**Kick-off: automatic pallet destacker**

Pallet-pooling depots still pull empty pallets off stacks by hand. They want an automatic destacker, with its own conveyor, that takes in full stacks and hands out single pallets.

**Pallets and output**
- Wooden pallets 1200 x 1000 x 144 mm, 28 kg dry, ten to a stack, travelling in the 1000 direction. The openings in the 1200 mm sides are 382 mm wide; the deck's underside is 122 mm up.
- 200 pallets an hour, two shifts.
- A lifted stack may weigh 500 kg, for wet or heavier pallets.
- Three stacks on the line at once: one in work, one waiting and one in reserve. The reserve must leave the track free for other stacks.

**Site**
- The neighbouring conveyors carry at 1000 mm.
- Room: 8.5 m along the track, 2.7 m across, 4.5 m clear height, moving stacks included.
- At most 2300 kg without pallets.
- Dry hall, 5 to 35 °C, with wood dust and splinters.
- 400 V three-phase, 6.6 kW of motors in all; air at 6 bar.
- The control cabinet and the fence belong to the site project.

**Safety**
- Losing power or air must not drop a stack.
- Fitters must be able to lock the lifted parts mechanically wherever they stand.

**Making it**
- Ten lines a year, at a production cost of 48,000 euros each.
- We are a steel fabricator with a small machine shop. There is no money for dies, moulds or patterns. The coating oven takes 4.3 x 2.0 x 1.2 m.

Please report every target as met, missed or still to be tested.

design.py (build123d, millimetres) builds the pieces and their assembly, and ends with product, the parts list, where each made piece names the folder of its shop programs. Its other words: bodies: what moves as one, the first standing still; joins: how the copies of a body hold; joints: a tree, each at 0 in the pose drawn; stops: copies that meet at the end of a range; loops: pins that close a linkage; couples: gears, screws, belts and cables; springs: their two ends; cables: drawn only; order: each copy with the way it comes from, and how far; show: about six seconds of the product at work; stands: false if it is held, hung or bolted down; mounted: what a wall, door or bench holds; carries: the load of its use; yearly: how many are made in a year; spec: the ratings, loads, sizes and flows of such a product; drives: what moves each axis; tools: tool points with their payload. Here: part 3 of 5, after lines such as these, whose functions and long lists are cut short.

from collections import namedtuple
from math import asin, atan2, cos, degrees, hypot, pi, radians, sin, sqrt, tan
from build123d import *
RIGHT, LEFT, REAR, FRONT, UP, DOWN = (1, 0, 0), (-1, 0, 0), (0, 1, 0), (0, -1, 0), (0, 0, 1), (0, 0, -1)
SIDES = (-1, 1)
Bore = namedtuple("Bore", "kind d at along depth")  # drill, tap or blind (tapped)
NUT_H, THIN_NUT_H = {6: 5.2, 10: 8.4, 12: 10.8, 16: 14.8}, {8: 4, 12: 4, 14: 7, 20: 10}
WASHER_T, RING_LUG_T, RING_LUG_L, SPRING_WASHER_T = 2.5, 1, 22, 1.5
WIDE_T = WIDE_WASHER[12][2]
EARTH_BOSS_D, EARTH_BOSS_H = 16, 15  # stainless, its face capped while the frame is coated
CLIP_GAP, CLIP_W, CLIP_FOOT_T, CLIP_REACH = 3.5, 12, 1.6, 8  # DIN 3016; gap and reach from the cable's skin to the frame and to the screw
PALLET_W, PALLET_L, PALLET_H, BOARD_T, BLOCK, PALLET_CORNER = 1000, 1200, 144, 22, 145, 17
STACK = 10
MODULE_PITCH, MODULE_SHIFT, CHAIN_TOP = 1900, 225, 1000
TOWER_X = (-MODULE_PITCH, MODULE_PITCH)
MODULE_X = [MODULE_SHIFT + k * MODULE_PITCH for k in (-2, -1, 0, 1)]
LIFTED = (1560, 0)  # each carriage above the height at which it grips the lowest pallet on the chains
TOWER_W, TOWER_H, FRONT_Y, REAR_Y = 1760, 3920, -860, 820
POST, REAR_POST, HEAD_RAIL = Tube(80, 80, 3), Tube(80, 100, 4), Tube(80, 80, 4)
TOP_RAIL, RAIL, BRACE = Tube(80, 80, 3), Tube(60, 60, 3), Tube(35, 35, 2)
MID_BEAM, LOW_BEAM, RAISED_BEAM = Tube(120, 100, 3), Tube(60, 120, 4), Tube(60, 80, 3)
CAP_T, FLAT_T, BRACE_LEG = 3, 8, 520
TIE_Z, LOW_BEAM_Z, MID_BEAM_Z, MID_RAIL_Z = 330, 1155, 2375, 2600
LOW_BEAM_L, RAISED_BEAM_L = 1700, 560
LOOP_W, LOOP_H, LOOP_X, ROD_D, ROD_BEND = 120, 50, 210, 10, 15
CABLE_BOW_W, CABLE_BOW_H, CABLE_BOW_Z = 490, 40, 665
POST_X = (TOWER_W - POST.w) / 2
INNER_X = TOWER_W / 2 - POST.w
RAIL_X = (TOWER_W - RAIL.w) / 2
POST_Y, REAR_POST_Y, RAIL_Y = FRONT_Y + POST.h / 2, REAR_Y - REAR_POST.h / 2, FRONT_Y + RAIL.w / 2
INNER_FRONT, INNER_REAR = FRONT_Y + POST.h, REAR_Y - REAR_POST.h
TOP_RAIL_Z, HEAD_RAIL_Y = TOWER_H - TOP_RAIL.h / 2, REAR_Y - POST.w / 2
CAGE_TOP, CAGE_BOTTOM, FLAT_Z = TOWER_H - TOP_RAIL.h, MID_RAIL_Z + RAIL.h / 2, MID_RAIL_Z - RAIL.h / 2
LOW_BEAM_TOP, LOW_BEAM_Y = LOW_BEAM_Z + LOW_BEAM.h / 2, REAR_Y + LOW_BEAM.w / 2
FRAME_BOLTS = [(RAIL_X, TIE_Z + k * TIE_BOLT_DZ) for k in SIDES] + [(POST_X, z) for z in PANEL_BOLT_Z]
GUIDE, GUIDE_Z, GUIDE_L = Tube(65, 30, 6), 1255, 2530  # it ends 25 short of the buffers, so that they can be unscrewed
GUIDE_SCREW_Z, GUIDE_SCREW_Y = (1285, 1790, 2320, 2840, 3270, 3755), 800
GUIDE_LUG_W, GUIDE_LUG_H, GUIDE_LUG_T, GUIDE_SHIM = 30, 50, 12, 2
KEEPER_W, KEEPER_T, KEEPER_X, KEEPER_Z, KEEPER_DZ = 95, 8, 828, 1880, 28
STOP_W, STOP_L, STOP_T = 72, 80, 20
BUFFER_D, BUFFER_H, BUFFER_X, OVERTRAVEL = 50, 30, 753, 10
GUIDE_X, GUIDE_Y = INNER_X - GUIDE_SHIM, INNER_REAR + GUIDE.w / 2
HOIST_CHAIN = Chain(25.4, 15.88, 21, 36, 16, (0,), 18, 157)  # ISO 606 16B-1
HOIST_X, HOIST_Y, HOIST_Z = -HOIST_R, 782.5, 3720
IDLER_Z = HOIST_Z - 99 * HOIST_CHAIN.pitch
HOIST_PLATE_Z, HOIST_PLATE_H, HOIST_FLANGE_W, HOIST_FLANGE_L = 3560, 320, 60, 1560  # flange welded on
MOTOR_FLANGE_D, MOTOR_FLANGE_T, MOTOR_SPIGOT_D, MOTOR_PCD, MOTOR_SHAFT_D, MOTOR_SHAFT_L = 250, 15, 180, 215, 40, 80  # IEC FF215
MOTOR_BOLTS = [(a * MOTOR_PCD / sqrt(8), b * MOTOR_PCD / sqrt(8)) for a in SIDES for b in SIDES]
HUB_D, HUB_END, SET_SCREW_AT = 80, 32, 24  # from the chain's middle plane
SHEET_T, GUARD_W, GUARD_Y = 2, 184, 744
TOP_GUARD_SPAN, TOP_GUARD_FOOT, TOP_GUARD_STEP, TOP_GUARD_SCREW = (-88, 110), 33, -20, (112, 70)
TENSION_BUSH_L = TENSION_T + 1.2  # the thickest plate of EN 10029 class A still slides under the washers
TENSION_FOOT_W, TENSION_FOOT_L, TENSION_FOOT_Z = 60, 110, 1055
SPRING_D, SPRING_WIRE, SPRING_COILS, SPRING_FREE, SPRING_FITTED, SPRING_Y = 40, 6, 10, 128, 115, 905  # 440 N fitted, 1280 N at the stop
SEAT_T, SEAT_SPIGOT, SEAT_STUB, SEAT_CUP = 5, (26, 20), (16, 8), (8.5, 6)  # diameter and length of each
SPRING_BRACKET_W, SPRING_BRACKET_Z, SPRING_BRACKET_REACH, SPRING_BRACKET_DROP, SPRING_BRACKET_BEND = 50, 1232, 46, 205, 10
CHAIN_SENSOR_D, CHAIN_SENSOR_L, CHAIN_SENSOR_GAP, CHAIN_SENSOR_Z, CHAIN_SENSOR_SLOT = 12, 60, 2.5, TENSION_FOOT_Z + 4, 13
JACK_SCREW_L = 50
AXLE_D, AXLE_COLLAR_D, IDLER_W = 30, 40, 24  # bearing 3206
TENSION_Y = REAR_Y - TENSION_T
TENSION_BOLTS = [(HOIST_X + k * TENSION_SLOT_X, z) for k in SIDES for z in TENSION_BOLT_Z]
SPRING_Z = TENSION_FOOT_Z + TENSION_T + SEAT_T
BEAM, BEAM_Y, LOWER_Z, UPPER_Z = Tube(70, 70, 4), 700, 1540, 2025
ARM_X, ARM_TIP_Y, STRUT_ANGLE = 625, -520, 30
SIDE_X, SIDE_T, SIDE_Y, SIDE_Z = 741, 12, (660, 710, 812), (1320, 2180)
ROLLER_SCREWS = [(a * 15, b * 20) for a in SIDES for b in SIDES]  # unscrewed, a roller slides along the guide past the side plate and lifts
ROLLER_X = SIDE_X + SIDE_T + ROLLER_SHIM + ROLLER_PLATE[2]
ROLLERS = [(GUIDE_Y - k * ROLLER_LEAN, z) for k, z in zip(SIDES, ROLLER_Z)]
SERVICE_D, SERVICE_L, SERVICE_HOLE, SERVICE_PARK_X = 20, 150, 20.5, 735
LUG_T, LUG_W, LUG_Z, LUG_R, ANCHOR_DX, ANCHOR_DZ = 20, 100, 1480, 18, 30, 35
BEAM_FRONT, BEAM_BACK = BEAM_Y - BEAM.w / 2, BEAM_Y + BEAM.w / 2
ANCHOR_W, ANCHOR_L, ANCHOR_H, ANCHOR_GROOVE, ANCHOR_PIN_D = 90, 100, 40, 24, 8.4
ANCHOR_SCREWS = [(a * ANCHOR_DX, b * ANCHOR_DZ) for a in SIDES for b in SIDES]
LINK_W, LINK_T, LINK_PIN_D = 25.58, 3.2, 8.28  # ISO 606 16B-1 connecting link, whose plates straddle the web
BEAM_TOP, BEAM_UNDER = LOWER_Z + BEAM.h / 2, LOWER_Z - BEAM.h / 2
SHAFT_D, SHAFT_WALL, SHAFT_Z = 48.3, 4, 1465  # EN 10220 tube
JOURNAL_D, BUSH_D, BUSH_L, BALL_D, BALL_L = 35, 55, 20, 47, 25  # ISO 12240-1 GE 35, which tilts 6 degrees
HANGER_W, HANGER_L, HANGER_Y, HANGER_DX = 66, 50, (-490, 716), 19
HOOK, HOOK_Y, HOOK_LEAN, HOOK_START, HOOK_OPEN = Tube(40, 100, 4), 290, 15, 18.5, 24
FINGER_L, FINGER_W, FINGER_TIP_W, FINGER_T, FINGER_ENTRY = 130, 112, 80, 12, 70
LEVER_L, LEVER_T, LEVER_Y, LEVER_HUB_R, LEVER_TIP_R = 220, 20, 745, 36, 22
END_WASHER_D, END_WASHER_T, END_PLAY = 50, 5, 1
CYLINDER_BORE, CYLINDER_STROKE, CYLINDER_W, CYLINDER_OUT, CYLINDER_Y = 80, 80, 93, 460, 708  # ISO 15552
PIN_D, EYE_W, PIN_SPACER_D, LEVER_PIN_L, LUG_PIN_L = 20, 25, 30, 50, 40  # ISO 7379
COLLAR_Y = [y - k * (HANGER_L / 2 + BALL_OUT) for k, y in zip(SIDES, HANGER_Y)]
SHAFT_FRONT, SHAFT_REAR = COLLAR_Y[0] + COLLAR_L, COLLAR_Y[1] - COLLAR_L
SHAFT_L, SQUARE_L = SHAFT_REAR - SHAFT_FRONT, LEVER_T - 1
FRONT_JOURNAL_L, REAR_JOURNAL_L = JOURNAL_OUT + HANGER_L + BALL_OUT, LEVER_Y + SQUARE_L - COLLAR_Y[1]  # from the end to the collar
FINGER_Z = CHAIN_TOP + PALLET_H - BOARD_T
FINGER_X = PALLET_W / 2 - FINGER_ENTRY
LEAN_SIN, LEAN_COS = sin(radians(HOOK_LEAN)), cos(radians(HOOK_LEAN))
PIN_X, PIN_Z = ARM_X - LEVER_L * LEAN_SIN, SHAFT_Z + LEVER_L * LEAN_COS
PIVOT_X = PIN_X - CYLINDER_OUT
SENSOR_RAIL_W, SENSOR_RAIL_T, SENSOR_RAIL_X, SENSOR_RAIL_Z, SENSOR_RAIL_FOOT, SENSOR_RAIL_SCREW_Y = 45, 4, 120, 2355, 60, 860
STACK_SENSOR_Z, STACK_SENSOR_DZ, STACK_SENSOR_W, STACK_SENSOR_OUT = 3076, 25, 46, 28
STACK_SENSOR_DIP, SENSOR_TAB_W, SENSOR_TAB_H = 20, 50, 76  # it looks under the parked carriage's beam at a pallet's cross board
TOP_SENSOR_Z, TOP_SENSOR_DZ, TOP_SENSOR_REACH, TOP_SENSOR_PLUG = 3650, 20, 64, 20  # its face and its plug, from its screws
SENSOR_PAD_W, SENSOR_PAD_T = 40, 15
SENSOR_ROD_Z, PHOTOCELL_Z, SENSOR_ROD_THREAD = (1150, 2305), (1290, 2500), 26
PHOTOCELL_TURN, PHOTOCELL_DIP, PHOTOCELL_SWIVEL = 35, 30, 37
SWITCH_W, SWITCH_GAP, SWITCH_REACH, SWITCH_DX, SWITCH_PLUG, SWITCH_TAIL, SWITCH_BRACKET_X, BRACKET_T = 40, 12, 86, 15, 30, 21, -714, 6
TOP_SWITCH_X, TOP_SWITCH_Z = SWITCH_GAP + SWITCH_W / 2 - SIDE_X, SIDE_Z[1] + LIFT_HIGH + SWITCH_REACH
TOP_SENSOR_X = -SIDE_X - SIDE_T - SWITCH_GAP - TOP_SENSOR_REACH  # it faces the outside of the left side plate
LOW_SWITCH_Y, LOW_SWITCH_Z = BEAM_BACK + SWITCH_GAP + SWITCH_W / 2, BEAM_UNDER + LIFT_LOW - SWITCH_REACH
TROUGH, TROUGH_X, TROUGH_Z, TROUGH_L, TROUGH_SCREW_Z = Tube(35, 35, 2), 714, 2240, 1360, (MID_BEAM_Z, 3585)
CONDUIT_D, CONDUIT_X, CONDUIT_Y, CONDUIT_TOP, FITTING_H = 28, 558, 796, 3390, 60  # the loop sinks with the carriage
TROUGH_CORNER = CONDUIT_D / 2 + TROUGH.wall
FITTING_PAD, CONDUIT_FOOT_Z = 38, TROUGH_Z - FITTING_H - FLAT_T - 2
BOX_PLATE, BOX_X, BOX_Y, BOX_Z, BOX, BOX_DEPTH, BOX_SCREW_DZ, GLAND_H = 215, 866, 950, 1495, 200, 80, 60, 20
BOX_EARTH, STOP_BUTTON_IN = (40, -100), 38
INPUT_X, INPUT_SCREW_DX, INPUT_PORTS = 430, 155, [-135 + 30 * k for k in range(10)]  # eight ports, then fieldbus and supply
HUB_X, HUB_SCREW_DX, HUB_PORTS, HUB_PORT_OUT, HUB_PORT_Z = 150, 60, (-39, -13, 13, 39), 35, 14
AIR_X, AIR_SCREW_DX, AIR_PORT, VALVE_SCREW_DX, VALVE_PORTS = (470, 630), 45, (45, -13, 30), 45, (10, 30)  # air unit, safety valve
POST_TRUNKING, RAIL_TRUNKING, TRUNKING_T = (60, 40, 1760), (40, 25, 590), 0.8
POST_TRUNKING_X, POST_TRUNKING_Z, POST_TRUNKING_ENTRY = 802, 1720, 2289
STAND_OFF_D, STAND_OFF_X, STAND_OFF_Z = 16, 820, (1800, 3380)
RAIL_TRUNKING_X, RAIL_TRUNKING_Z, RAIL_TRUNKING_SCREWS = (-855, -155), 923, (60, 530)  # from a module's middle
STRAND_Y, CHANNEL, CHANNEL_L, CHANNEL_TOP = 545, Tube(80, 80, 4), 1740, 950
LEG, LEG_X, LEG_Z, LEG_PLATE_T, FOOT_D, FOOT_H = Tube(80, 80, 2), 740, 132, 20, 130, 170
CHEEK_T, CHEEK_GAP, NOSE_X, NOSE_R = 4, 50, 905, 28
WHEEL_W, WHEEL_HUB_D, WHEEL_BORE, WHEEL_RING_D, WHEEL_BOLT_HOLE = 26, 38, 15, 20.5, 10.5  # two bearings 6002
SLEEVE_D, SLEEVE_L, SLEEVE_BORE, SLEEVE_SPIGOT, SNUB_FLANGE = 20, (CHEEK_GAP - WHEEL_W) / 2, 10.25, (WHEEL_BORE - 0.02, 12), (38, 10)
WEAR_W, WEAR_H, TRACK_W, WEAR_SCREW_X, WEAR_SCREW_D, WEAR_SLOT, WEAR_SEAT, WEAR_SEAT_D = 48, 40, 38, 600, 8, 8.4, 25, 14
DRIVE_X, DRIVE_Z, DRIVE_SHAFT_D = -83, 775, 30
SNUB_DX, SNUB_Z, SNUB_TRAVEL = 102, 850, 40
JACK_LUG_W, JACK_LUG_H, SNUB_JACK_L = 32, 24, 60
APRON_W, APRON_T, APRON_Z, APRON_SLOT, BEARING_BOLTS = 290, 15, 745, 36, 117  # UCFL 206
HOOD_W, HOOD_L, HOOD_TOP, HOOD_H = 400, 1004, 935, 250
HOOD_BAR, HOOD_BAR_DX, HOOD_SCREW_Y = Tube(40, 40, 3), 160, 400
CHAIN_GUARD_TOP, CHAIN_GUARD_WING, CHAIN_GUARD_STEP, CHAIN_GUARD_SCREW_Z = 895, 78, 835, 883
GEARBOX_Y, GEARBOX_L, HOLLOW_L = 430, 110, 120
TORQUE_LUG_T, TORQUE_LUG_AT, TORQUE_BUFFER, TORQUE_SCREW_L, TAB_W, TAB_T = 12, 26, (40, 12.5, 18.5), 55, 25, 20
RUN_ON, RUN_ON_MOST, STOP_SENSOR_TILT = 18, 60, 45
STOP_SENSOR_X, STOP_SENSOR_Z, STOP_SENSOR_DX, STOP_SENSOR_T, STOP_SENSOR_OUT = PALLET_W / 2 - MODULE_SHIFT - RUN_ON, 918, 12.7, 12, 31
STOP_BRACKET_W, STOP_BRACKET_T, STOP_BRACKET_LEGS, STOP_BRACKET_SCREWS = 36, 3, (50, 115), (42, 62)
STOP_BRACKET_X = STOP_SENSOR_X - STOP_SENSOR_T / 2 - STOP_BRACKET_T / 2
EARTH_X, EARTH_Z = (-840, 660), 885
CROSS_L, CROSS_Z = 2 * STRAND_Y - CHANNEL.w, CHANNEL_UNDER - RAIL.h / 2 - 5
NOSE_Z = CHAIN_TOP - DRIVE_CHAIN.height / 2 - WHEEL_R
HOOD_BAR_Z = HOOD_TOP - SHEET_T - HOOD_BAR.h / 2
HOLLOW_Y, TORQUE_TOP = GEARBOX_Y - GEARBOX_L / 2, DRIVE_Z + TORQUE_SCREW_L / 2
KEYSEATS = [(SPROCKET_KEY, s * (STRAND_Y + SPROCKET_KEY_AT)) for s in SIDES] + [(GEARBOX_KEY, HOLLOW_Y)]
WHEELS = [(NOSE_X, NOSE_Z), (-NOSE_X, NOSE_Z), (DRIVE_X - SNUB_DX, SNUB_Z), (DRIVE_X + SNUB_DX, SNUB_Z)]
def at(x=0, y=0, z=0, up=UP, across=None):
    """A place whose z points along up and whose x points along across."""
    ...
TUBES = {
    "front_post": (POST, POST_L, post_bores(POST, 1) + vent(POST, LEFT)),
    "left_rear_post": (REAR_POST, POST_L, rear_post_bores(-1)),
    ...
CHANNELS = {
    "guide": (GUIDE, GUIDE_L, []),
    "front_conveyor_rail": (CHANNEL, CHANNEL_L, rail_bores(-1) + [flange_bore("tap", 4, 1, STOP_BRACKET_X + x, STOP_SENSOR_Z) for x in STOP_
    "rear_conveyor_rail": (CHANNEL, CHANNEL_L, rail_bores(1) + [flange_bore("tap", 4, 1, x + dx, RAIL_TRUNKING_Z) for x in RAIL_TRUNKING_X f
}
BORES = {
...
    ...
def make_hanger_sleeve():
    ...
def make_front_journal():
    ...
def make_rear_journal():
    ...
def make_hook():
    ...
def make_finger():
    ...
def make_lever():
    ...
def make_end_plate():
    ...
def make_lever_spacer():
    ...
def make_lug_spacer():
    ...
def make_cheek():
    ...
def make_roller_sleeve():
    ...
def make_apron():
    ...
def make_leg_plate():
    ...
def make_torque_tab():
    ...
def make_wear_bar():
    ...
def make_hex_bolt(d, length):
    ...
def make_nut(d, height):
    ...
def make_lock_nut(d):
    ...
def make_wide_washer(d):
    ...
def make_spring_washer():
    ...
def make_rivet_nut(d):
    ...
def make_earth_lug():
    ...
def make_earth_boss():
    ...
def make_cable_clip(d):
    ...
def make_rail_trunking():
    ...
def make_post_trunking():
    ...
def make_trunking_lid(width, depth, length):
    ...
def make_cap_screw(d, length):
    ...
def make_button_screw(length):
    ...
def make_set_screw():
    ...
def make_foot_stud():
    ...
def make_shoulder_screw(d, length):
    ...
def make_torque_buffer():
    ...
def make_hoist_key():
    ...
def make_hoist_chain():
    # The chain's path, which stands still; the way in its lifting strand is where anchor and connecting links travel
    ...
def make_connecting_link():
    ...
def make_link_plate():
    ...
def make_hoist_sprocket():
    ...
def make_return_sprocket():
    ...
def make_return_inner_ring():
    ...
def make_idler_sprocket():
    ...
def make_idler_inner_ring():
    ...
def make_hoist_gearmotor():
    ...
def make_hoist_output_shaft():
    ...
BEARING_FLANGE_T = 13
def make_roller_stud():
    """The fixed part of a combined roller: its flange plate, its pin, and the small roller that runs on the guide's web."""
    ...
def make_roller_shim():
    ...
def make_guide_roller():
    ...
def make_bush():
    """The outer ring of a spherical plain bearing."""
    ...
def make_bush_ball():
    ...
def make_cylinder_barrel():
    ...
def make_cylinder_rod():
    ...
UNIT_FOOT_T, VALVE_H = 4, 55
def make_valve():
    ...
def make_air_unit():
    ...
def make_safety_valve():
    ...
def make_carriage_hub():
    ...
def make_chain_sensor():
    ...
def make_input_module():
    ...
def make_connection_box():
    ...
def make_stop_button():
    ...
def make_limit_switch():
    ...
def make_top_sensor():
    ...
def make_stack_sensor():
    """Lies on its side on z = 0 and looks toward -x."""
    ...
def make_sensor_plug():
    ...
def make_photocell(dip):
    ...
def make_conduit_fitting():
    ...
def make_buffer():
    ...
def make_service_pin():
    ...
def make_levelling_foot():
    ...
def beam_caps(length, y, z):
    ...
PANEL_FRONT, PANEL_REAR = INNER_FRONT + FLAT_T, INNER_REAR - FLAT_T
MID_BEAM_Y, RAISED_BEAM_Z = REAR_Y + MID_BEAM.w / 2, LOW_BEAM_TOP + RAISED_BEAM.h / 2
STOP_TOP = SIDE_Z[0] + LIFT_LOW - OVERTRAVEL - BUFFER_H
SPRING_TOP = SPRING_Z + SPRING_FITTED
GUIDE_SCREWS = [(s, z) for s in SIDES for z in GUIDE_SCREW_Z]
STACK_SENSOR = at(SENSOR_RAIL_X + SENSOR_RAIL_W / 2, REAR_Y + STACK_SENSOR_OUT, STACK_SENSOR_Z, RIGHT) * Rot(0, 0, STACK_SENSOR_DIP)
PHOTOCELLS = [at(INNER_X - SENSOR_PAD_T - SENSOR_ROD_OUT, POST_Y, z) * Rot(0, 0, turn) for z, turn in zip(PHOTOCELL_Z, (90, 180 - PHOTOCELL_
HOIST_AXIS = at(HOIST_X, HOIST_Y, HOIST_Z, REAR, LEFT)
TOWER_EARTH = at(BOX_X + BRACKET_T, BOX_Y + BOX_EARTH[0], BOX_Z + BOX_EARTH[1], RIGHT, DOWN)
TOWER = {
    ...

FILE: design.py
    "Lifting loop": [at(s * LOOP_X, LOW_BEAM_Y, LOW_BEAM_TOP + RAISED_BEAM.h) for s in SIDES],
    "Rear tie": [at(-LOW_BEAM_L / 2, REAR_Y + RAIL.w / 2, TIE_Z, RIGHT)],
    "Tie cap": beam_caps(LOW_BEAM_L, REAR_Y + RAIL.w / 2, TIE_Z),
    "Stop plate": [at(s * INNER_X, REAR_POST_Y, STOP_TOP - STOP_T, UP, (s, 0, 0)) for s in SIDES],
    "Switch bracket": [at(SWITCH_BRACKET_X - FLAT_T, LOW_SWITCH_Y, LOW_SWITCH_Z, RIGHT)],
    "Box plate": [at(BOX_X, BOX_Y, BOX_Z, RIGHT)],
    "Panel flat": [at(-POST_X, PANEL_FRONT, FLAT_Z, FRONT), at(POST_X, PANEL_FRONT, FLAT_Z, FRONT), at(POST_X, INNER_REAR, FLAT_Z, FRONT)],
    "Sensor flat": [at(-POST_X, INNER_REAR, FLAT_Z, FRONT)],
    "Side top rail": [at(s * POST_X, PANEL_REAR, TOP_RAIL_Z, FRONT) for s in SIDES],
    "Side rail": [at(s * RAIL_X, PANEL_REAR, z, FRONT) for z in (MID_RAIL_Z, TIE_Z) for s in SIDES],
    "Tie plate": [at(s * RAIL_X, y, TIE_Z, FRONT) for s in SIDES for y in (PANEL_FRONT, INNER_REAR)],
    "Front frame bolt": [at(s * x, FRONT_Y, z, FRONT) for s in SIDES for x, z in FRAME_BOLTS],
    "Rear frame bolt": [at(s * x, REAR_Y, z, REAR) for s in SIDES for x, z in FRAME_BOLTS],
    "Frame nut": [at(s * x, y, z, way) for y, way in ((PANEL_FRONT, REAR), (PANEL_REAR, FRONT)) for s in SIDES for x, z in FRAME_BOLTS],
    "Post boss": [at(s * INNER_X, GUIDE_SCREW_Y, z, (s, 0, 0)) for s, z in GUIDE_SCREWS],
    "Stand off": [at(STAND_OFF_X, REAR_Y + MID_BEAM.w, z, FRONT) for z in STAND_OFF_Z],
    "Post rivet nut": [at(s * KEEPER_X, INNER_REAR, KEEPER_Z + k * KEEPER_DZ, REAR) for s in SIDES for k in SIDES],
    "Beam rivet nut": [at(x, REAR_Y, MID_BEAM_Z, REAR) for x in (SENSOR_RAIL_X, TROUGH_X)]
                      + [at(INPUT_X + k * INPUT_SCREW_DX, REAR_Y + MID_BEAM.w, MID_BEAM_Z, FRONT) for k in SIDES]
                      + [at(x + k * AIR_SCREW_DX, REAR_Y + LOW_BEAM.w, LOW_BEAM_Z, FRONT) for x in AIR_X for k in SIDES],
    "Buffer rivet nut": [at(s * BUFFER_X, REAR_POST_Y, CAGE_TOP) for s in SIDES],
    "Guide": [at(s * GUIDE_X, GUIDE_Y, GUIDE_Z, UP, (0, s, 0)) for s in SIDES],
    "Guide lug": [at(s * GUIDE_X, GUIDE_SCREW_Y, z, (-s, 0, 0)) for s, z in GUIDE_SCREWS],
    "Guide shim": [at(s * INNER_X, GUIDE_SCREW_Y, z, (-s, 0, 0)) for s, z in GUIDE_SCREWS],
    "Guide screw": [at(s * (GUIDE_X - GUIDE_LUG_T), GUIDE_SCREW_Y, z, (-s, 0, 0)) for s, z in GUIDE_SCREWS],
    "Guide keeper": [at(s * KEEPER_X, INNER_REAR, KEEPER_Z, FRONT) for s in SIDES],
    "Keeper screw": [at(s * KEEPER_X, INNER_REAR - KEEPER_T, KEEPER_Z + k * KEEPER_DZ, FRONT) for s in SIDES for k in SIDES],
    "Buffer": [at(s * BUFFER_X, REAR_POST_Y, z, way) for z, way in ((STOP_TOP, UP), (CAGE_TOP, DOWN)) for s in SIDES],
    "Service pin": [at(s * SERVICE_PARK_X, LOW_BEAM_Y, LOW_BEAM_TOP) for s in SIDES],
    "Hoist gearmotor": [at(HOIST_X, REAR_Y + FLAT_T, HOIST_Z, REAR, LEFT)],
    "Hoist output shaft": [HOIST_AXIS],
    "Hoist key": [HOIST_AXIS],
    "Hoist sprocket": [HOIST_AXIS],
    "Hoist set screw": [at(HOIST_X, HOIST_Y + SET_SCREW_AT, HOIST_Z - MOTOR_SHAFT_D / 2 - 20, DOWN)],
    "Motor bolt": [at(HOIST_X + x, REAR_Y, HOIST_Z + z, FRONT) for x, z in MOTOR_BOLTS],
    "Motor nut": [at(HOIST_X + x, REAR_Y + FLAT_T + MOTOR_FLANGE_T, HOIST_Z + z, REAR) for x, z in MOTOR_BOLTS],
    "Hoist chain": [HOIST_AXIS],
    "Top guard": [at(HOIST_X, GUARD_Y, HOIST_Z, REAR, LEFT)],
    "Top guard screw": [at(HOIST_X + k * TOP_GUARD_SCREW[0], REAR_Y - SHEET_T, HOIST_Z + TOP_GUARD_SCREW[1], FRONT) for k in SIDES],
    "Tension plate": [at(HOIST_X, REAR_Y, IDLER_Z, FRONT)],
    "Tension foot": [at(HOIST_X, REAR_Y, TENSION_FOOT_Z)],
    "Tension bush": [at(x, REAR_Y, z, FRONT) for x, z in TENSION_BOLTS],
    "Tension washer": [at(x, REAR_Y - TENSION_BUSH_L, z, FRONT) for x, z in TENSION_BOLTS],
    "Tension bolt": [at(x, REAR_Y - TENSION_BUSH_L - WIDE_T, z, FRONT) for x, z in TENSION_BOLTS],
    "Tension nut": [at(x, REAR_Y + LOW_BEAM.w, z, REAR) for x, z in TENSION_BOLTS],
    "Spring bracket": [at(HOIST_X, SPRING_Y, SPRING_BRACKET_Z, DOWN)],
    "Spring seat": [at(HOIST_X, SPRING_Y, SPRING_Z - SEAT_T), at(HOIST_X, SPRING_Y, SPRING_TOP + SEAT_T, DOWN)],
    "Tension spring": [at(HOIST_X, SPRING_Y, SPRING_Z)],
    "Jack screw": [at(HOIST_X, SPRING_Y, SPRING_TOP + SEAT_T + SEAT_STUB[1] - SEAT_CUP[1] + JACK_SCREW_L)],
    "Jack nut": [at(HOIST_X, SPRING_Y, SPRING_BRACKET_Z)],
    "Chain sensor": [at(HOIST_X + TENSION_FOOT_W / 2 + CHAIN_SENSOR_GAP, SPRING_Y, CHAIN_SENSOR_Z, RIGHT)],
    "Chain sensor nut": [at(HOIST_X + SPRING_BRACKET_REACH + k * FLAT_T / 2, SPRING_Y, CHAIN_SENSOR_Z, (k, 0, 0)) for k in SIDES],
    "Idler axle": [at(HOIST_X, TENSION_Y, IDLER_Z, FRONT)],
    "Idler inner ring": [at(HOIST_X, HOIST_Y + IDLER_W / 2, IDLER_Z, FRONT)],
    "Idler sprocket": [at(HOIST_X, HOIST_Y, IDLER_Z, FRONT)],
    "Axle sleeve": [at(HOIST_X, HOIST_Y - IDLER_W / 2, IDLER_Z, FRONT)],
    "Low guard": [at(HOIST_X, GUARD_Y, IDLER_Z, REAR, LEFT)],
    "Axle screw": [at(HOIST_X, GUARD_Y, IDLER_Z, FRONT)],
    "Sensor rail": [at(SENSOR_RAIL_X, REAR_Y - SENSOR_RAIL_T, SENSOR_RAIL_Z, REAR, UP)],
    "Sensor rail screw": [at(SENSOR_RAIL_X, SENSOR_RAIL_SCREW_Y, HOIST_PLATE_Z - SENSOR_RAIL_T, DOWN), at(SENSOR_RAIL_X, REAR_Y - SENSOR_RAIL_T, MID_BEAM_Z, FRONT)]
                         + [STACK_SENSOR * at(0, k * STACK_SENSOR_DZ, -SENSOR_RAIL_T, DOWN) for k in SIDES],
    "Sensor tab": [at(SENSOR_RAIL_X + SENSOR_RAIL_W / 2 - SENSOR_RAIL_T, REAR_Y, STACK_SENSOR_Z, RIGHT)],
    "Stack sensor": [STACK_SENSOR],
    "Sensor plug": [STACK_SENSOR * Pos(0, -8, STACK_SENSOR_W) * Rot(0, 0, -STACK_SENSOR_DIP)],
    "Top sensor": [at(TOP_SENSOR_X, PANEL_REAR, TOP_SENSOR_Z, FRONT)],
    "Limit switch": [at(SWITCH_BRACKET_X, LOW_SWITCH_Y, LOW_SWITCH_Z, RIGHT), at(TOP_SWITCH_X, REAR_Y - POST.w, TOP_SWITCH_Z, FRONT, LEFT)],
    "Switch screw": [at(SWITCH_BRACKET_X + SWITCH_W, LOW_SWITCH_Y + k * SWITCH_DX, LOW_SWITCH_Z, RIGHT) for k in SIDES]
                    + [at(TOP_SWITCH_X + k * SWITCH_DX, REAR_Y - POST.w - SWITCH_W, TOP_SWITCH_Z, FRONT) for k in SIDES]
                    + [at(TOP_SENSOR_X, PANEL_REAR - SWITCH_W, TOP_SENSOR_Z + k * TOP_SENSOR_DZ, FRONT) for k in SIDES],
    "Sensor pad": [at(INNER_X, POST_Y, z, LEFT) for z in SENSOR_ROD_Z],
    "Sensor rod": [at(INNER_X - SENSOR_PAD_T, POST_Y, z, LEFT, UP) for z in SENSOR_ROD_Z],
    "Sensor rod nut": [at(INNER_X - SENSOR_PAD_T, POST_Y, z, LEFT) for z in SENSOR_ROD_Z],
    "Low photocell": PHOTOCELLS[:1],
    "Photocell": PHOTOCELLS[1:],

    "Cable trough": [at(TROUGH_X + TROUGH_CORNER, REAR_Y, TROUGH_Z, UP, LEFT)],
    "Trough screw": [at(TROUGH_X, REAR_Y - TROUGH.wall, z, FRONT) for z in TROUGH_SCREW_Z],
    "Conduit foot": [at(TROUGH_X, CONDUIT_Y, CONDUIT_FOOT_Z)],
    "Trough fitting": [at(TROUGH_X, CONDUIT_Y, CONDUIT_FOOT_Z + FLAT_T)],
    "Tower earth boss": [TOWER_EARTH],
    "Tower earth lug": [TOWER_EARTH * Pos(0, 0, EARTH_BOSS_H)],
    "Tower earth washer": [TOWER_EARTH * Pos(0, 0, EARTH_BOSS_H + RING_LUG_T)],
    "Tower earth screw": [TOWER_EARTH * Pos(0, 0, EARTH_BOSS_H + RING_LUG_T + SPRING_WASHER_T)],
    "Connection box": [at(BOX_X, BOX_Y, BOX_Z, RIGHT)],
    "Stop button": [at(BOX_X - STOP_BUTTON_IN, BOX_Y + BOX / 2, BOX_Z, REAR)],  # faces the service aisle
    "Box screw": [at(BOX_X + BRACKET_T, BOX_Y, BOX_Z + k * BOX_SCREW_DZ, RIGHT) for k in SIDES],
    "Input module": [at(INPUT_X, REAR_Y + MID_BEAM.w, MID_BEAM_Z, REAR, LEFT)],
    "Air unit": [at(AIR_X[0], REAR_Y + LOW_BEAM.w, LOW_BEAM_Z, REAR, LEFT)],
    "Safety valve": [at(AIR_X[1], REAR_Y + LOW_BEAM.w, LOW_BEAM_Z, REAR, LEFT)],
    "Unit screw": [at(INPUT_X + k * INPUT_SCREW_DX, REAR_Y + MID_BEAM.w + UNIT_FOOT_T, MID_BEAM_Z, REAR) for k in SIDES]
                  + [at(x + k * AIR_SCREW_DX, REAR_Y + LOW_BEAM.w + UNIT_FOOT_T, LOW_BEAM_Z, REAR) for x in AIR_X for k in SIDES],
}

CYLINDERS = [at(s * PIVOT_X, CYLINDER_Y, PIN_Z, (s, 0, 0), (0, s, 0)) for s in SIDES]
HANGERS = [at(s * ARM_X, y + k * HANGER_L / 2, SHAFT_Z, (0, -k, 0), (k, 0, 0)) for s in SIDES for k, y in zip(SIDES, HANGER_Y)]
BUSHES = [place * Pos(0, 0, HANGER_L - BUSH_L / 2) for place in HANGERS]
HANGER_SCREWS = [(s * ARM_X + k * HANGER_DX, y) for s in SIDES for y in HANGER_Y for k in SIDES]
CARRIAGE = {
    "Lower beam": [at(-SIDE_X, BEAM_Y, LOWER_Z, RIGHT)],
    "Upper beam": [at(-SIDE_X, BEAM_Y, UPPER_Z, RIGHT)],
    "Side plate": [at(x, GUIDE_Y, LOWER_Z, RIGHT) for x in (-SIDE_X - SIDE_T, SIDE_X)],
    "Arm": [at(s * ARM_X, BEAM_FRONT, LOWER_Z, FRONT) for s in SIDES],
    "Arm cap": [at(s * ARM_X, ARM_TIP_Y + CAP_T, LOWER_Z, FRONT) for s in SIDES],
    "Strut": [at(s * ARM_X, BEAM_FRONT, UPPER_Z, FRONT, UP) * Rot(0, -STRUT_ANGLE, 0) for s in SIDES],
    "Lug plate": [at(0, BEAM_BACK + LUG_T, LOWER_Z, FRONT)],
    "Conduit bracket": [at(CONDUIT_X, CONDUIT_Y, BEAM_TOP)],
    "Conduit fitting": [at(CONDUIT_X, CONDUIT_Y, BEAM_TOP + FLAT_T)],
    "Roller shim": [at(s * (SIDE_X + SIDE_T), y, z, (s, 0, 0)) for s in SIDES for y, z in ROLLERS],
    "Roller stud": [at(s * ROLLER_X, y, z, (s, 0, 0)) for s in SIDES for y, z in ROLLERS],
    "Guide roller": [at(s * (ROLLER_X + 5), y, z, (s, 0, 0)) for s in SIDES for y, z in ROLLERS],
    "Roller screw": [at(s * SIDE_X, y + dy, z + dz, (-s, 0, 0), UP) for s in SIDES for y, z in ROLLERS for dy, dz in ROLLER_SCREWS],
    "Chain anchor": [at(0, BEAM_BACK + LUG_T, LOWER_Z, REAR)],
    "Anchor screw": [at(x, BEAM_BACK + LUG_T + ANCHOR_H, LOWER_Z + z, REAR) for x, z in ANCHOR_SCREWS],
    "Connecting link": [at(0, HOIST_Y - LINK_W / 2 - LINK_T, LOWER_Z + 2 * k * HOIST_CHAIN.pitch, REAR, UP) for k in SIDES],
    "Link plate": [at(0, HOIST_Y + LINK_W / 2, LOWER_Z + 2 * k * HOIST_CHAIN.pitch, REAR, UP) for k in SIDES],
    "Hanger": HANGERS,
    "Bush": BUSHES,
    "Bush ball": BUSHES,
    "Hanger sleeve": [at(x, y, BEAM_UNDER) for x, y in HANGER_SCREWS],
    "Hanger screw": [at(x, y, BEAM_TOP) for x, y in HANGER_SCREWS],
    "Hook shaft": [at(s * ARM_X, SHAFT_REAR, SHAFT_Z, FRONT) for s in SIDES],
    "Front journal": [at(s * ARM_X, COLLAR_Y[0] - FRONT_JOURNAL_L, SHAFT_Z, REAR) for s in SIDES],
    "Rear journal": [at(s * ARM_X, LEVER_Y + SQUARE_L, SHAFT_Z, FRONT, (-s * LEAN_SIN, 0, LEAN_COS)) for s in SIDES],
    "Hook": [at(s * ARM_X, k * HOOK_Y, SHAFT_Z, (-s * LEAN_SIN, 0, -LEAN_COS), (s * LEAN_COS, 0, -LEAN_SIN)) for s in SIDES for k in SIDES],
    "Finger": [at(s * FINGER_X, k * HOOK_Y, FINGER_Z - FINGER_T, UP, (s, 0, 0)) for s in SIDES for k in SIDES],
    "Lever": [at(s * ARM_X, LEVER_Y + LEVER_T, SHAFT_Z, FRONT, (-s * LEAN_SIN, 0, LEAN_COS)) for s in SIDES],
    "End plate": [at(s * ARM_X, LEVER_Y + LEVER_T, SHAFT_Z, REAR) for s in SIDES],
    "End screw": [at(s * ARM_X, LEVER_Y + LEVER_T + END_WASHER_T, SHAFT_Z, REAR) for s in SIDES],
    "Cylinder barrel": CYLINDERS,
    "Cylinder rod": CYLINDERS,
    "Lever pin": [at(s * PIN_X, LEVER_Y, PIN_Z, FRONT) for s in SIDES],
    "Lever spacer": [at(s * PIN_X, LEVER_Y, PIN_Z, FRONT) for s in SIDES],
    "Lug pin": [at(s * PIVOT_X, BEAM_BACK, PIN_Z, FRONT) for s in SIDES],
    "Lug spacer": [at(s * PIVOT_X, BEAM_BACK, PIN_Z, FRONT) for s in SIDES],
    "Valve": [at(0, BEAM_Y, BEAM_TOP)],
    "Valve screw": [at(k * VALVE_SCREW_DX, BEAM_Y, BEAM_TOP + UNIT_FOOT_T) for k in SIDES],
    "Carriage hub": [at(HUB_X, BEAM_Y, BEAM_UNDER, DOWN)],
    "Hub screw": [at(HUB_X + k * HUB_SCREW_DX, BEAM_Y, BEAM_UNDER - UNIT_FOOT_T, DOWN) for k in SIDES],
}

CHEEK_IN, CHEEK_OUT = STRAND_Y - CHEEK_GAP / 2, STRAND_Y + CHEEK_GAP / 2
RAIL_IN, RAIL_OUT = STRAND_Y - CHANNEL.w / 2, STRAND_Y + CHANNEL.w / 2
APRON_IN = CHEEK_IN - APRON_T
GUARD_OUT = RAIL_OUT + SHEET_T
NOSES, SNUBS = WHEELS[:2], WHEELS[2:]
RAIL_EARTHS = [at(x, RAIL_OUT, EARTH_Z, REAR, (k, 0, 0)) for k, x in zip(SIDES, EARTH_X)]
LEGS = [(k * LEG_X, s * STRAND_Y) for s in SIDES for k in SIDES]
SPROCKETS = [at(DRIVE_X, s * STRAND_Y, DRIVE_Z, (0, s, 0), (-s, 0, 0)) for s in SIDES]
TORQUE_AT, SNUB_JACK_Y = (DRIVE_X + HOOD_BAR_DX, GEARBOX_Y - TORQUE_LUG_AT), CHEEK_IN + SNUB_FLANGE[1] / 2
STOP_SENSOR = at(STOP_SENSOR_X - STOP_SENSOR_T / 2, STOP_SENSOR_OUT - RAIL_IN, STOP_SENSOR_Z, RIGHT) * Rot(0, 0, STOP_SENSOR_TILT - 90)
MODULE = {
    "Front conveyor rail": [at(-CHANNEL_L / 2, -STRAND_Y, CHANNEL_TOP, RIGHT, FRONT)],
    "Rear conveyor rail": [at(-CHANNEL_L / 2, STRAND_Y, CHANNEL_TOP, RIGHT, FRONT)],
    "Cheek": [at(0, s * STRAND_Y + k * CHEEK_GAP / 2, NOSE_Z, (0, k, 0), (-k, 0, 0)) for s in SIDES for k in SIDES],
    "Apron": [at(DRIVE_X, y, DRIVE_Z, FRONT) for y in (-APRON_IN, CHEEK_IN)],
    "Leg": [at(x, y, LEG_Z) for x, y in LEGS],
    "Leg plate": [at(x, y, LEG_Z - LEG_PLATE_T) for x, y in LEGS],
    "Levelling foot": [at(x, y) for x, y in LEGS],
    "Levelling nut": [at(x, y, LEG_Z - LEG_PLATE_T, DOWN) for x, y in LEGS],
    "Cross member": [at(k * LEG_X, CROSS_L / 2, CROSS_Z, FRONT) for k in SIDES],
    "Hood bar": [at(DRIVE_X + k * HOOD_BAR_DX, CROSS_L / 2, HOOD_BAR_Z, FRONT) for k in SIDES],
    "Torque tab": [at(*TORQUE_AT, TORQUE_TOP)],
    "Torque buffer": [at(*TORQUE_AT, DRIVE_Z + k * TORQUE_LUG_T / 2, (0, 0, k)) for k in SIDES],
    "Torque washer": [at(*TORQUE_AT, DRIVE_Z + k * TORQUE_SCREW_L / 2, (0, 0, -k)) for k in SIDES],
    "Torque screw": [at(*TORQUE_AT, TORQUE_TOP, DOWN)],
    "Wear bar": [at(0, s * STRAND_Y, CHANNEL_TOP) for s in SIDES],
    "Wear bar screw": [at(k * WEAR_SCREW_X, s * STRAND_Y, CHANNEL_TOP) for s in SIDES for k in SIDES],
    "Wear bar nut": [at(k * WEAR_SCREW_X, s * STRAND_Y, CHANNEL_TOP - CHANNEL.wall, DOWN) for s in SIDES for k in SIDES],
    "Return sprocket": [at(x, s * STRAND_Y, z, REAR) for s in SIDES for x, z in WHEELS],
    "Return inner ring": [at(x, s * STRAND_Y - WHEEL_W / 2, z, REAR) for s in SIDES for x, z in WHEELS],
    "Roller sleeve": [at(x, s * CHEEK_OUT, z, (0, -s, 0)) for s in SIDES for x, z in WHEELS] + [at(x, s * CHEEK_IN, z, (0, s, 0)) for s in SIDES for x, z in NOSES],
    "Snub sleeve": [at(x, s * CHEEK_IN, z, (0, s, 0)) for s in SIDES for x, z in SNUBS],
    "Jack lug": [at(DRIVE_X + APRON_W / 2, s * SNUB_JACK_Y, SNUB_Z, RIGHT, (0, s, 0)) for s in SIDES],
    "Snub jack screw": [at(SNUBS[1][0] + SNUB_FLANGE[0] / 2 + SNUB_JACK_L, s * SNUB_JACK_Y, SNUB_Z, RIGHT) for s in SIDES],
    "Snub jack nut": [at(DRIVE_X + APRON_W / 2 + FLAT_T, s * SNUB_JACK_Y, SNUB_Z, RIGHT) for s in SIDES],
    "Nose bolt": [at(x, s * (CHEEK_OUT + CHEEK_T), z, (0, s, 0)) for s in SIDES for x, z in NOSES],
    "Snub bolt": [at(x, s * CHEEK_OUT, z, (0, s, 0)) for s in SIDES for x, z in SNUBS],
    "Snub washer": [at(x, s * APRON_IN, z, (0, -s, 0)) for s in SIDES for x, z in SNUBS],
    "Chain roller nut": [at(x, s * (APRON_IN - WASHER_T if z == SNUB_Z else CHEEK_IN - CHEEK_T), z, (0, -s, 0)) for s in SIDES for x, z in WHEELS],
    "Drive shaft": [at(DRIVE_X, 0, DRIVE_Z, FRONT)],
    "Drive sprocket": SPROCKETS,
    "Sprocket key": [at(DRIVE_X, y, DRIVE_Z, FRONT) for _, y in KEYSEATS[:2]],
    "Sprocket set screw": [at(DRIVE_X, s * (STRAND_Y + SET_SCREW_AT), DRIVE_Z - DRIVE_SHAFT_D / 2 - 20, DOWN) for s in SIDES],
    "Gearbox key": [at(DRIVE_X, HOLLOW_Y, DRIVE_Z, FRONT)],
    "Shaft collar": [at(DRIVE_X, HOLLOW_Y + k * HOLLOW_L / 2, DRIVE_Z, (0, k, 0)) for k in SIDES],
    "Bearing housing": [at(DRIVE_X, s * APRON_IN, DRIVE_Z, (0, -s, 0)) for s in SIDES],
    "Bearing inner ring": [at(DRIVE_X, s * (APRON_IN - 2), DRIVE_Z, (0, -s, 0)) for s in SIDES],
    "Bearing bolt": [at(DRIVE_X + k * BEARING_BOLTS / 2, s * (APRON_IN - BEARING_FLANGE_T), DRIVE_Z, (0, -s, 0)) for s in SIDES for k in SIDES],
    "Conveyor gearmotor": [at(DRIVE_X, GEARBOX_Y, DRIVE_Z, FRONT)],
    "Hollow shaft": [at(DRIVE_X, HOLLOW_Y, DRIVE_Z, FRONT)],
    "Conveyor chain": [at(0, s * STRAND_Y, 0, FRONT) for s in SIDES],
    "Cover rivet nut": [at(DRIVE_X + a * HOOD_BAR_DX, b * HOOD_SCREW_Y, HOOD_TOP - SHEET_T, DOWN) for a in SIDES for b in SIDES]
                       + [at(DRIVE_X + k * HOOD_BAR_DX, s * RAIL_OUT, CHAIN_GUARD_SCREW_Z, (0, -s, 0)) for s in SIDES for k in SIDES],
    "Stop bracket": [at(STOP_BRACKET_X, -RAIL_IN, STOP_SENSOR_Z, REAR)],
    "Stop bracket screw": [at(STOP_BRACKET_X + x, STOP_BRACKET_T - RAIL_IN, STOP_SENSOR_Z, REAR) for x in STOP_BRACKET_SCREWS],
    "Stop sensor": [STOP_SENSOR],
    "Stop sensor screw": [STOP_SENSOR * Pos(k * STOP_SENSOR_DX, 0, STOP_SENSOR_T) for k in SIDES],
    "Rail earth boss": RAIL_EARTHS,
    "Rail earth lug": [place * Pos(0, 0, EARTH_BOSS_H) for place in RAIL_EARTHS],
    "Rail earth washer": [place * Pos(0, 0, EARTH_BOSS_H + RING_LUG_T) for place in RAIL_EARTHS],
    "Rail earth screw": [place * Pos(0, 0, EARTH_BOSS_H + RING_LUG_T + SPRING_WASHER_T) for place in RAIL_EARTHS],
    "Hood": [at(DRIVE_X, 0, HOOD_TOP, DOWN)],
    "Hood screw": [at(DRIVE_X + a * HOOD_BAR_DX, b * HOOD_SCREW_Y, HOOD_TOP) for a in SIDES for b in SIDES],
    "Chain guard": [at(DRIVE_X, s * GUARD_OUT, HOOD_TOP - HOOD_H, (0, -s, 0), (s, 0, 0)) for s in SIDES],
    "Chain guard screw": [at(DRIVE_X + k * HOOD_BAR_DX, s * GUARD_OUT, CHAIN_GUARD_SCREW_Z, (0, s, 0)) for s in SIDES for k in SIDES],
}

# The trunking and cable clips of one tower and its two conveyor modules
MID_REAR, MID_UNDER, LOW_REAR, RAIL_INNER = REAR_Y + MID_BEAM.w, MID_BEAM_Z - MID_BEAM.h / 2, REAR_Y + LOW_BEAM.w, RAIL_X - RAIL.w / 2
POST_LANES, RIGHT_LANES, BEAM_LANES, RAIL_LANES, SHELF_LANES = (818, 862), (835, 858), (2345, 2370), (910, 936, RAIL_TRUNKING_Z), (852, 880)
PLATE_LANE, LOW_LANE, MOTOR_RISES = -765, 1112, (796, 836)
SHIFTS = (MODULE_SHIFT - MODULE_PITCH, MODULE_SHIFT)
CROSS_FACE, SHELF_Z = LEG_X - RAIL.w / 2, HOIST_PLATE_Z + FLAT_T
# By cable diameter. Each row: the piece that bears the clips and its number, the way its face looks, the way their feet point, and the places.
CLIPS = {
    5: [*[("Left rear post", 0, REAR, foot, [(-x, REAR_Y, z) for z in (2650, 3300)]) for x, foot in zip(POST_LANES, (LEFT, RIGHT))],
        ("Left rear post", 0, REAR, LEFT, [(-POST_X, REAR_Y, z) for z in (1400, 2100)]),
        ("Left rear post", 0, LEFT, UP, [(-TOWER_W / 2, REAR_POST_Y, 3540)]),
        ("Hoist plate", 0, FRONT, LEFT, [(PLATE_LANE, REAR_Y, z) for z in (3590, 3800)]),
        ("Middle beam", 0, REAR, UP, [(x, MID_REAR, z) for x in (-600, 80) for z in BEAM_LANES]),
        ("Middle beam", 0, DOWN, REAR, [(x, MID_BEAM_Y, MID_UNDER) for x in (-600, 100)]),
        ("Sensor rail", 0, REAR, LEFT, [(SENSOR_RAIL_X, REAR_Y, z) for z in (2550, 2950)]),
        ("Side rail", 1, LEFT, UP, [(RAIL_INNER, y, MID_RAIL_Z) for y in (-680, 0, 550)]),
        ("Right rear post", 0, RIGHT, UP, [(TOWER_W / 2, REAR_POST_Y, 2540)]),
        ("Front post", 1, REAR, RIGHT, [(814, INNER_FRONT, z) for z in (470, 1100)]),
        ("Side rail", 3, LEFT, UP, [(RAIL_INNER, y, TIE_Z) for y in (-680, 0, 550)]),
        ("Right rear post", 0, LEFT, FRONT, [(INNER_X, 780, z) for z in (450, 950)]),
        ("Right rear post", 0, REAR, LEFT, [(RIGHT_LANES[1], REAR_Y, z) for z in (1650, 2140)]),
        ("Low beam", 0, REAR, UP, [(x, LOW_REAR, LOW_LANE) for x in (130, 700)]),
        *[("Front conveyor rail", m, REAR, DOWN, [(x + 520, -RAIL_IN, STOP_SENSOR_Z)]) for m, x in enumerate(SHIFTS)],
        *[("Cross member", 2 * m + 1, LEFT, DOWN, [(x + CROSS_FACE, k * 350, CROSS_Z) for k in SIDES]) for m, x in enumerate(SHIFTS)]],
    8: [("Right rear post", 0, REAR, LEFT, [(RIGHT_LANES[0], REAR_Y, z) for z in (1400, 1980)]),
        ("Hoist flange", 0, UP, FRONT, [(600, SHELF_LANES[1], SHELF_Z)])],
    10: [("Rear conveyor rail", 0, REAR, DOWN, [(-1100, RAIL_OUT, RAIL_LANES[1])]),
         ("Low beam", 0, REAR, LEFT, [(x, LOW_REAR, LOW_BEAM_Z) for x in MOTOR_RISES])],
    14: [("Hoist flange", 0, UP, FRONT, [(x, SHELF_LANES[0], SHELF_Z) for x in (400, 660)])],
}
TOWER.update({f"Cable clip {d}": [at(*p, out, tuple(Vector(foot).cross(Vector(out)))) for _, _, out, foot, points in rows for p in points] for d, rows in CLIPS.items()})
RAIL_TRUNKINGS = [at(SHIFTS[m] + RAIL_TRUNKING_X[k], RAIL_OUT, RAIL_TRUNKING_Z, REAR) for m, k in ((0, 1), (1, 0), (1, 1))]
POST_TRUNKINGS = [at(POST_TRUNKING_X, MID_REAR, POST_TRUNKING_Z, REAR, UP)]
TOWER.update({
    "Clip screw": [clip * Pos(0, d / 2 + CLIP_REACH, CLIP_FOOT_T) for d in CLIPS for clip in TOWER[f"Cable clip {d}"]],
    "Rail trunking": RAIL_TRUNKINGS,
    "Rail trunking lid": RAIL_TRUNKINGS,
    "Post trunking": POST_TRUNKINGS,
    "Post trunking lid": POST_TRUNKINGS,
    "Trunking screw": [place * Pos(x, 0, TRUNKING_T) for place in RAIL_TRUNKINGS for x in RAIL_TRUNKING_SCREWS]
                      + [at(STAND_OFF_X, MID_REAR + TRUNKING_T, z, REAR) for z in (*STAND_OFF_Z, MID_BEAM_Z)],
})

STACKS = [(TOWER_X[0], LIFTED[0]), (0, 0), (TOWER_X[1], LIFTED[1])]
PLACES = {
    **{name: [Pos(x, 0, 0) * p for x in TOWER_X for p in places] for name, places in TOWER.items()},
    **{name: [Pos(x, 0, z) * p for x, z in zip(TOWER_X, LIFTED) for p in places] for name, places in CARRIAGE.items()},
    **{name: [Pos(x, 0, 0) * p for x in MODULE_X for p in places] for name, places in MODULE.items()},
    "Cable bow": [at(TOWER_X[t] + s * INNER_X, POST_Y, CABLE_BOW_Z, (-s, 0, 0), UP) for t, s in ((0, 1), (1, 1), (1, -1))],
    "Pallet": [at(x, 0, CHAIN_TOP + z + k * PALLET_H) for x, z in STACKS for k in range(STACK)],
}


def tap_for_clips():
    """Adds the hole for each clip's screw to the holes of the piece that bears it."""
    walls = {name: (row[0].wall + 1, row[2]) for name, row in {**TUBES, **CHANNELS}.items()}
    walls.update(hoist_plate=(FLAT_T, BORES["hoist_plate"]), hoist_flange=(FLAT_T, BORES["hoist_flange"]), sensor_rail=(SENSOR_RAIL_T, BORES["sensor_rail"]))
    for d, rows in CLIPS.items():
        for host, number, out, foot, points in rows:
            depth, bores = walls[host.lower().replace(" ", "_")]
            for point in points:
                screw = Vector(point) + Vector(foot) * (d / 2 + CLIP_REACH) + Vector(TOWER_X[0], 0, 0)
                mouth = Plane(PLACES[host][number].inverse() * at(*screw, out))
                bore = Bore("tap", 4, tuple(round(v, 2) for v in mouth.origin), tuple(-round(v) for v in mouth.z_dir), depth)
                if bore not in bores:
                    bores.append(bore)


tap_for_clips()


def copies(name, piece):
    return [place * piece for place in PLACES[name]]


if __name__ == "__main__":
    assembly = Compound(children=[
        *copies("Floor plate", make_floor_plate()),  # Floor plate
        *copies("Foot stud", make_foot_stud()),  # Foot stud
        *copies("Foot nut", make_nut(16, NUT_H[16])),  # Foot nut
        *copies("Sole plate", make_sole_plate()),  # Sole plate
        *copies("Front post", make_front_post()),  # Front post
        *copies("Left rear post", make_left_rear_post()),  # Left rear post
        *copies("Right rear post", make_right_rear_post()),  # Right rear post
        *copies("Front post sleeve", make_front_post_sleeve()),  # Front post sleeve
        *copies("Rear post sleeve", make_rear_post_sleeve()),  # Rear post sleeve
        *copies("Front post cap", make_front_post_cap()),  # Front post cap
        *copies("Rear post cap", make_rear_post_cap()),  # Rear post cap
        *copies("Front top rail", make_front_top_rail()),  # Front top rail
        *copies("Top bracket", make_top_bracket()),  # Top bracket
        *copies("Front rail", make_front_rail()),  # Front rail
        *copies("Brace", make_brace()),  # Brace
        *copies("Head rail", make_head_rail()),  # Head rail
        *copies("Hoist plate", make_hoist_plate()),  # Hoist plate
        *copies("Hoist flange", make_hoist_flange()),  # Hoist flange
        *copies("Middle beam", make_middle_beam()),  # Middle beam
        *copies("Middle beam cap", make_middle_beam_cap()),  # Middle beam cap
        *copies("Cable rod", make_cable_rod()),  # Cable rod
        *copies("Low beam", make_low_beam()),  # Low beam
        *copies("Low beam sleeve", make_low_beam_sleeve()),  # Low beam sleeve
        *copies("Low beam cap", make_low_beam_cap()),  # Low beam cap
        *copies("Raised beam", make_raised_beam()),  # Raised beam
        *copies("Raised beam cap", make_raised_beam_cap()),  # Raised beam cap
        *copies("Lifting loop", make_lifting_loop()),  # Lifting loop
        *copies("Rear tie", make_rear_tie()),  # Rear tie
        *copies("Tie cap", make_tie_cap()),  # Tie cap
        *copies("Stop plate", make_stop_plate()),  # Stop plate
        *copies("Switch bracket", make_switch_bracket()),  # Switch bracket
        *copies("Box plate", make_box_plate()),  # Box plate
        *copies("Panel flat", make_panel_flat()),  # Panel flat
        *copies("Sensor flat", make_sensor_flat()),  # Sensor flat
        *copies("Side top rail", make_side_top_rail()),  # Side top rail
        *copies("Side rail", make_side_rail()),  # Side rail
        *copies("Tie plate", make_tie_plate()),  # Tie plate
        *copies("Front frame bolt", make_hex_bolt(12, 110)),  # Front frame bolt
        *copies("Rear frame bolt", make_hex_bolt(12, 130)),  # Rear frame bolt
        *copies("Frame nut", make_lock_nut(12)),  # Frame nut
        *copies("Post boss", make_post_boss()),  # Post boss
        *copies("Stand off", make_stand_off()),  # Stand off
        *copies("Post rivet nut", make_rivet_nut(6)),  # Post rivet nut
        *copies("Beam rivet nut", make_rivet_nut(6)),  # Beam rivet nut
        *copies("Buffer rivet nut", make_rivet_nut(10)),  # Buffer rivet nut
        *copies("Guide", make_guide()),  # Guide
        *copies("Guide lug", make_guide_lug()),  # Guide lug
        *copies("Guide shim", make_guide_shim()),  # Guide shim
        *copies("Guide screw", make_hex_bolt(12, 30)),  # Guide screw
        *copies("Guide keeper", make_guide_keeper()),  # Guide keeper
        *copies("Keeper screw", make_hex_bolt(6, 20)),  # Keeper screw
        *copies("Buffer", make_buffer()),  # Buffer
        *copies("Service pin", make_service_pin()),  # Service pin
        *copies("Hoist gearmotor", make_hoist_gearmotor()),  # Hoist gearmotor
        *copies("Hoist output shaft", make_hoist_output_shaft()),  # Hoist output shaft
        *copies("Hoist key", make_hoist_key()),  # Hoist key
        *copies("Hoist sprocket", make_hoist_sprocket()),  # Hoist sprocket
        *copies("Hoist set screw", make_set_screw()),  # Hoist set screw
        *copies("Motor bolt", make_hex_bolt(12, 40)),  # Motor bolt
        *copies("Motor nut", make_lock_nut(12)),  # Motor nut
        *copies("Hoist chain", make_hoist_chain()),  # Hoist chain
        *copies("Top guard", make_top_guard()),  # Top guard
        *copies("Top guard screw", make_button_screw(12)),  # Top guard screw
        *copies("Tension plate", make_tension_plate()),  # Tension plate
        *copies("Tension foot", make_tension_foot()),  # Tension foot
        *copies("Tension bush", make_tension_bush()),  # Tension bush
        *copies("Tension washer", make_wide_washer(12)),  # Tension washer
        *copies("Tension bolt", make_hex_bolt(12, 100)),  # Tension bolt
        *copies("Tension nut", make_lock_nut(12)),  # Tension nut
        *copies("Spring bracket", make_spring_bracket()),  # Spring bracket
        *copies("Spring seat", make_spring_seat()),  # Spring seat
        *copies("Tension spring", make_tension_spring()),  # Tension spring
        *copies("Jack screw", make_hex_bolt(8, JACK_SCREW_L)),  # Jack screw
        *copies("Jack nut", make_nut(8, THIN_NUT_H[8])),  # Jack nut
        *copies("Chain sensor", make_chain_sensor()),  # Chain sensor
        *copies("Chain sensor nut", make_nut(12, THIN_NUT_H[12])),  # Chain sensor nut
        *copies("Idler axle", make_idler_axle()),  # Idler axle
        *copies("Idler inner ring", make_idler_inner_ring()),  # Idler inner ring
        *copies("Idler sprocket", make_idler_sprocket()),  # Idler sprocket
        *copies("Axle sleeve", make_axle_sleeve()),  # Axle sleeve
        *copies("Low guard", make_low_guard()),  # Low guard
        *copies("Axle screw", make_hex_bolt(10, 25)),  # Axle screw
        *copies("Sensor rail", make_sensor_rail()),  # Sensor rail
        *copies("Sensor tab", make_sensor_tab()),  # Sensor tab
        *copies("Sensor rail screw", make_button_screw(16)),  # Sensor rail screw
        *copies("Stack sensor", make_stack_sensor()),  # Stack sensor
        *copies("Sensor plug", make_sensor_plug()),  # Sensor plug
        *copies("Top sensor", make_top_sensor()),  # Top sensor
        *copies("Limit switch", make_limit_switch()),  # Limit switch
        *copies("Switch screw", make_cap_screw(4, 45)),  # Switch screw
        *copies("Sensor pad", make_sensor_pad()),  # Sensor pad
        *copies("Sensor rod", make_sensor_rod()),  # Sensor rod
        *copies("Sensor rod nut", make_nut(14, THIN_NUT_H[14])),  # Sensor rod nut
        *copies("Photocell", make_photocell(0)),  # Photocell
        *copies("Low photocell", make_photocell(PHOTOCELL_DIP)),  # Low photocell
        *copies("Cable trough", make_cable_trough()),  # Cable trough
        *copies("Trough screw", make_button_screw(16)),  # Trough screw
        *copies("Conduit foot", make_conduit_foot()),  # Conduit foot
        *copies("Trough fitting", make_conduit_fitting()),  # Trough fitting
        *copies("Tower earth lug", make_earth_lug()),  # Tower earth lug
        *copies("Tower earth screw", make_hex_bolt(6, 12)),  # Tower earth screw
        *copies("Tower earth boss", make_earth_boss()),  # Tower earth boss
        *copies("Tower earth washer", make_spring_washer()),  # Tower earth washer
        *copies("Cable clip 5", make_cable_clip(5)),  # Cable clip 5
        *copies("Cable clip 8", make_cable_clip(8)),  # Cable clip 8
        *copies("Cable clip 10", make_cable_clip(10)),  # Cable clip 10
        *copies("Cable clip 14", make_cable_clip(14)),  # Cable clip 14
        *copies("Clip screw", make_cap_screw(4, 8)),  # Clip screw
        *copies("Rail trunking", make_rail_trunking()),  # Rail trunking
        *copies("Rail trunking lid", make_trunking_lid(*RAIL_TRUNKING)),  # Rail trunking lid
        *copies("Post trunking", make_post_trunking()),  # Post trunking
        *copies("Post trunking lid", make_trunking_lid(*POST_TRUNKING)),  # Post trunking lid
        *copies("Trunking screw", make_cap_screw(4, 8)),  # Trunking screw
        *copies("Connection box", make_connection_box()),  # Connection box
        *copies("Stop button", make_stop_button()),  # Stop button
        *copies("Box screw", make_button_screw(12)),  # Box screw
        *copies("Input module", make_input_module()),  # Input module
        *copies("Air unit", make_air_unit()),  # Air unit
        *copies("Safety valve", make_safety_valve()),  # Safety valve
        *copies("Unit screw", make_button_screw(16)),  # Unit screw
        *copies("Lower beam", make_lower_beam()),  # Lower beam
        *copies("Upper beam", make_upper_beam()),  # Upper beam
        *copies("Side plate", make_side_plate()),  # Side plate
        *copies("Arm", make_arm()),  # Arm
        *copies("Arm cap", make_arm_cap()),  # Arm cap
        *copies("Strut", make_strut()),  # Strut

        *copies("Lug plate", make_lug_plate()),  # Lug plate
        *copies("Conduit bracket", make_conduit_bracket()),  # Conduit bracket
        *copies("Conduit fitting", make_conduit_fitting()),  # Conduit fitting
        *copies("Roller shim", make_roller_shim()),  # Roller shim
        *copies("Roller stud", make_roller_stud()),  # Roller stud
        *copies("Guide roller", make_guide_roller()),  # Guide roller
        *copies("Roller screw", make_hex_bolt(8, 25)),  # Roller screw
        *copies("Chain anchor", make_chain_anchor()),  # Chain anchor
        *copies("Anchor screw", make_hex_bolt(12, 55)),  # Anchor screw
        *copies("Connecting link", make_connecting_link()),  # Connecting link
        *copies("Link plate", make_link_plate()),  # Link plate
        *copies("Hanger", make_hanger()),  # Hanger
        *copies("Bush", make_bush()),  # Bush
        *copies("Bush ball", make_bush_ball()),  # Bush ball
        *copies("Hanger sleeve", make_hanger_sleeve()),  # Hanger sleeve
        *copies("Hanger screw", make_cap_screw(8, 80)),  # Hanger screw
        *copies("Hook shaft", make_hook_shaft()),  # Hook shaft
        *copies("Front journal", make_front_journal()),  # Front journal
        *copies("Rear journal", make_rear_journal()),  # Rear journal
        *copies("Hook", make_hook()),  # Hook
        *copies("Finger", make_finger()),  # Finger
        *copies("Lever", make_lever()),  # Lever
        *copies("End plate", make_end_plate()),  # End plate
        *copies("End screw", make_hex_bolt(10, 25)),  # End screw
        *copies("Cylinder barrel", make_cylinder_barrel()),  # Cylinder barrel
        *copies("Cylinder rod", make_cylinder_rod()),  # Cylinder rod
        *copies("Lever pin", make_shoulder_screw(PIN_D, LEVER_PIN_L)),  # Lever pin
        *copies("Lever spacer", make_lever_spacer()),  # Lever spacer
        *copies("Lug pin", make_shoulder_screw(PIN_D, LUG_PIN_L)),  # Lug pin
        *copies("Lug spacer", make_lug_spacer()),  # Lug spacer
        *copies("Valve", make_valve()),  # Valve
        *copies("Valve screw", make_cap_screw(4, 10)),  # Valve screw
        *copies("Carriage hub", make_carriage_hub()),  # Carriage hub
        *copies("Hub screw", make_cap_screw(4, 10)),  # Hub screw
        *copies("Front conveyor rail", make_front_conveyor_rail()),  # Front conveyor rail
        *copies("Rear conveyor rail", make_rear_conveyor_rail()),  # Rear conveyor rail
        *copies("Cheek", make_cheek()),  # Cheek
        *copies("Apron", make_apron()),  # Apron
        *copies("Leg", make_leg()),  # Leg
        *copies("Leg plate", make_leg_plate()),  # Leg plate
        *copies("Levelling foot", make_levelling_foot()),  # Levelling foot
        *copies("Levelling nut", make_nut(20, THIN_NUT_H[20])),  # Levelling nut
        *copies("Cross member", make_cross_member()),  # Cross member
        *copies("Hood bar", make_hood_bar()),  # Hood bar
        *copies("Torque tab", make_torque_tab()),  # Torque tab
        *copies("Torque washer", make_wide_washer(12)),  # Torque washer
        *copies("Torque buffer", make_torque_buffer()),  # Torque buffer
        *copies("Torque screw", make_shoulder_screw(12, TORQUE_SCREW_L)),  # Torque screw
        *copies("Wear bar", make_wear_bar()),  # Wear bar
        *copies("Wear bar screw", make_shoulder_screw(WEAR_SCREW_D, WEAR_SEAT)),  # Wear bar screw
        *copies("Wear bar nut", make_lock_nut(6)),  # Wear bar nut
        *copies("Return sprocket", make_return_sprocket()),  # Return sprocket
        *copies("Return inner ring", make_return_inner_ring()),  # Return inner ring
        *copies("Roller sleeve", make_roller_sleeve()),  # Roller sleeve
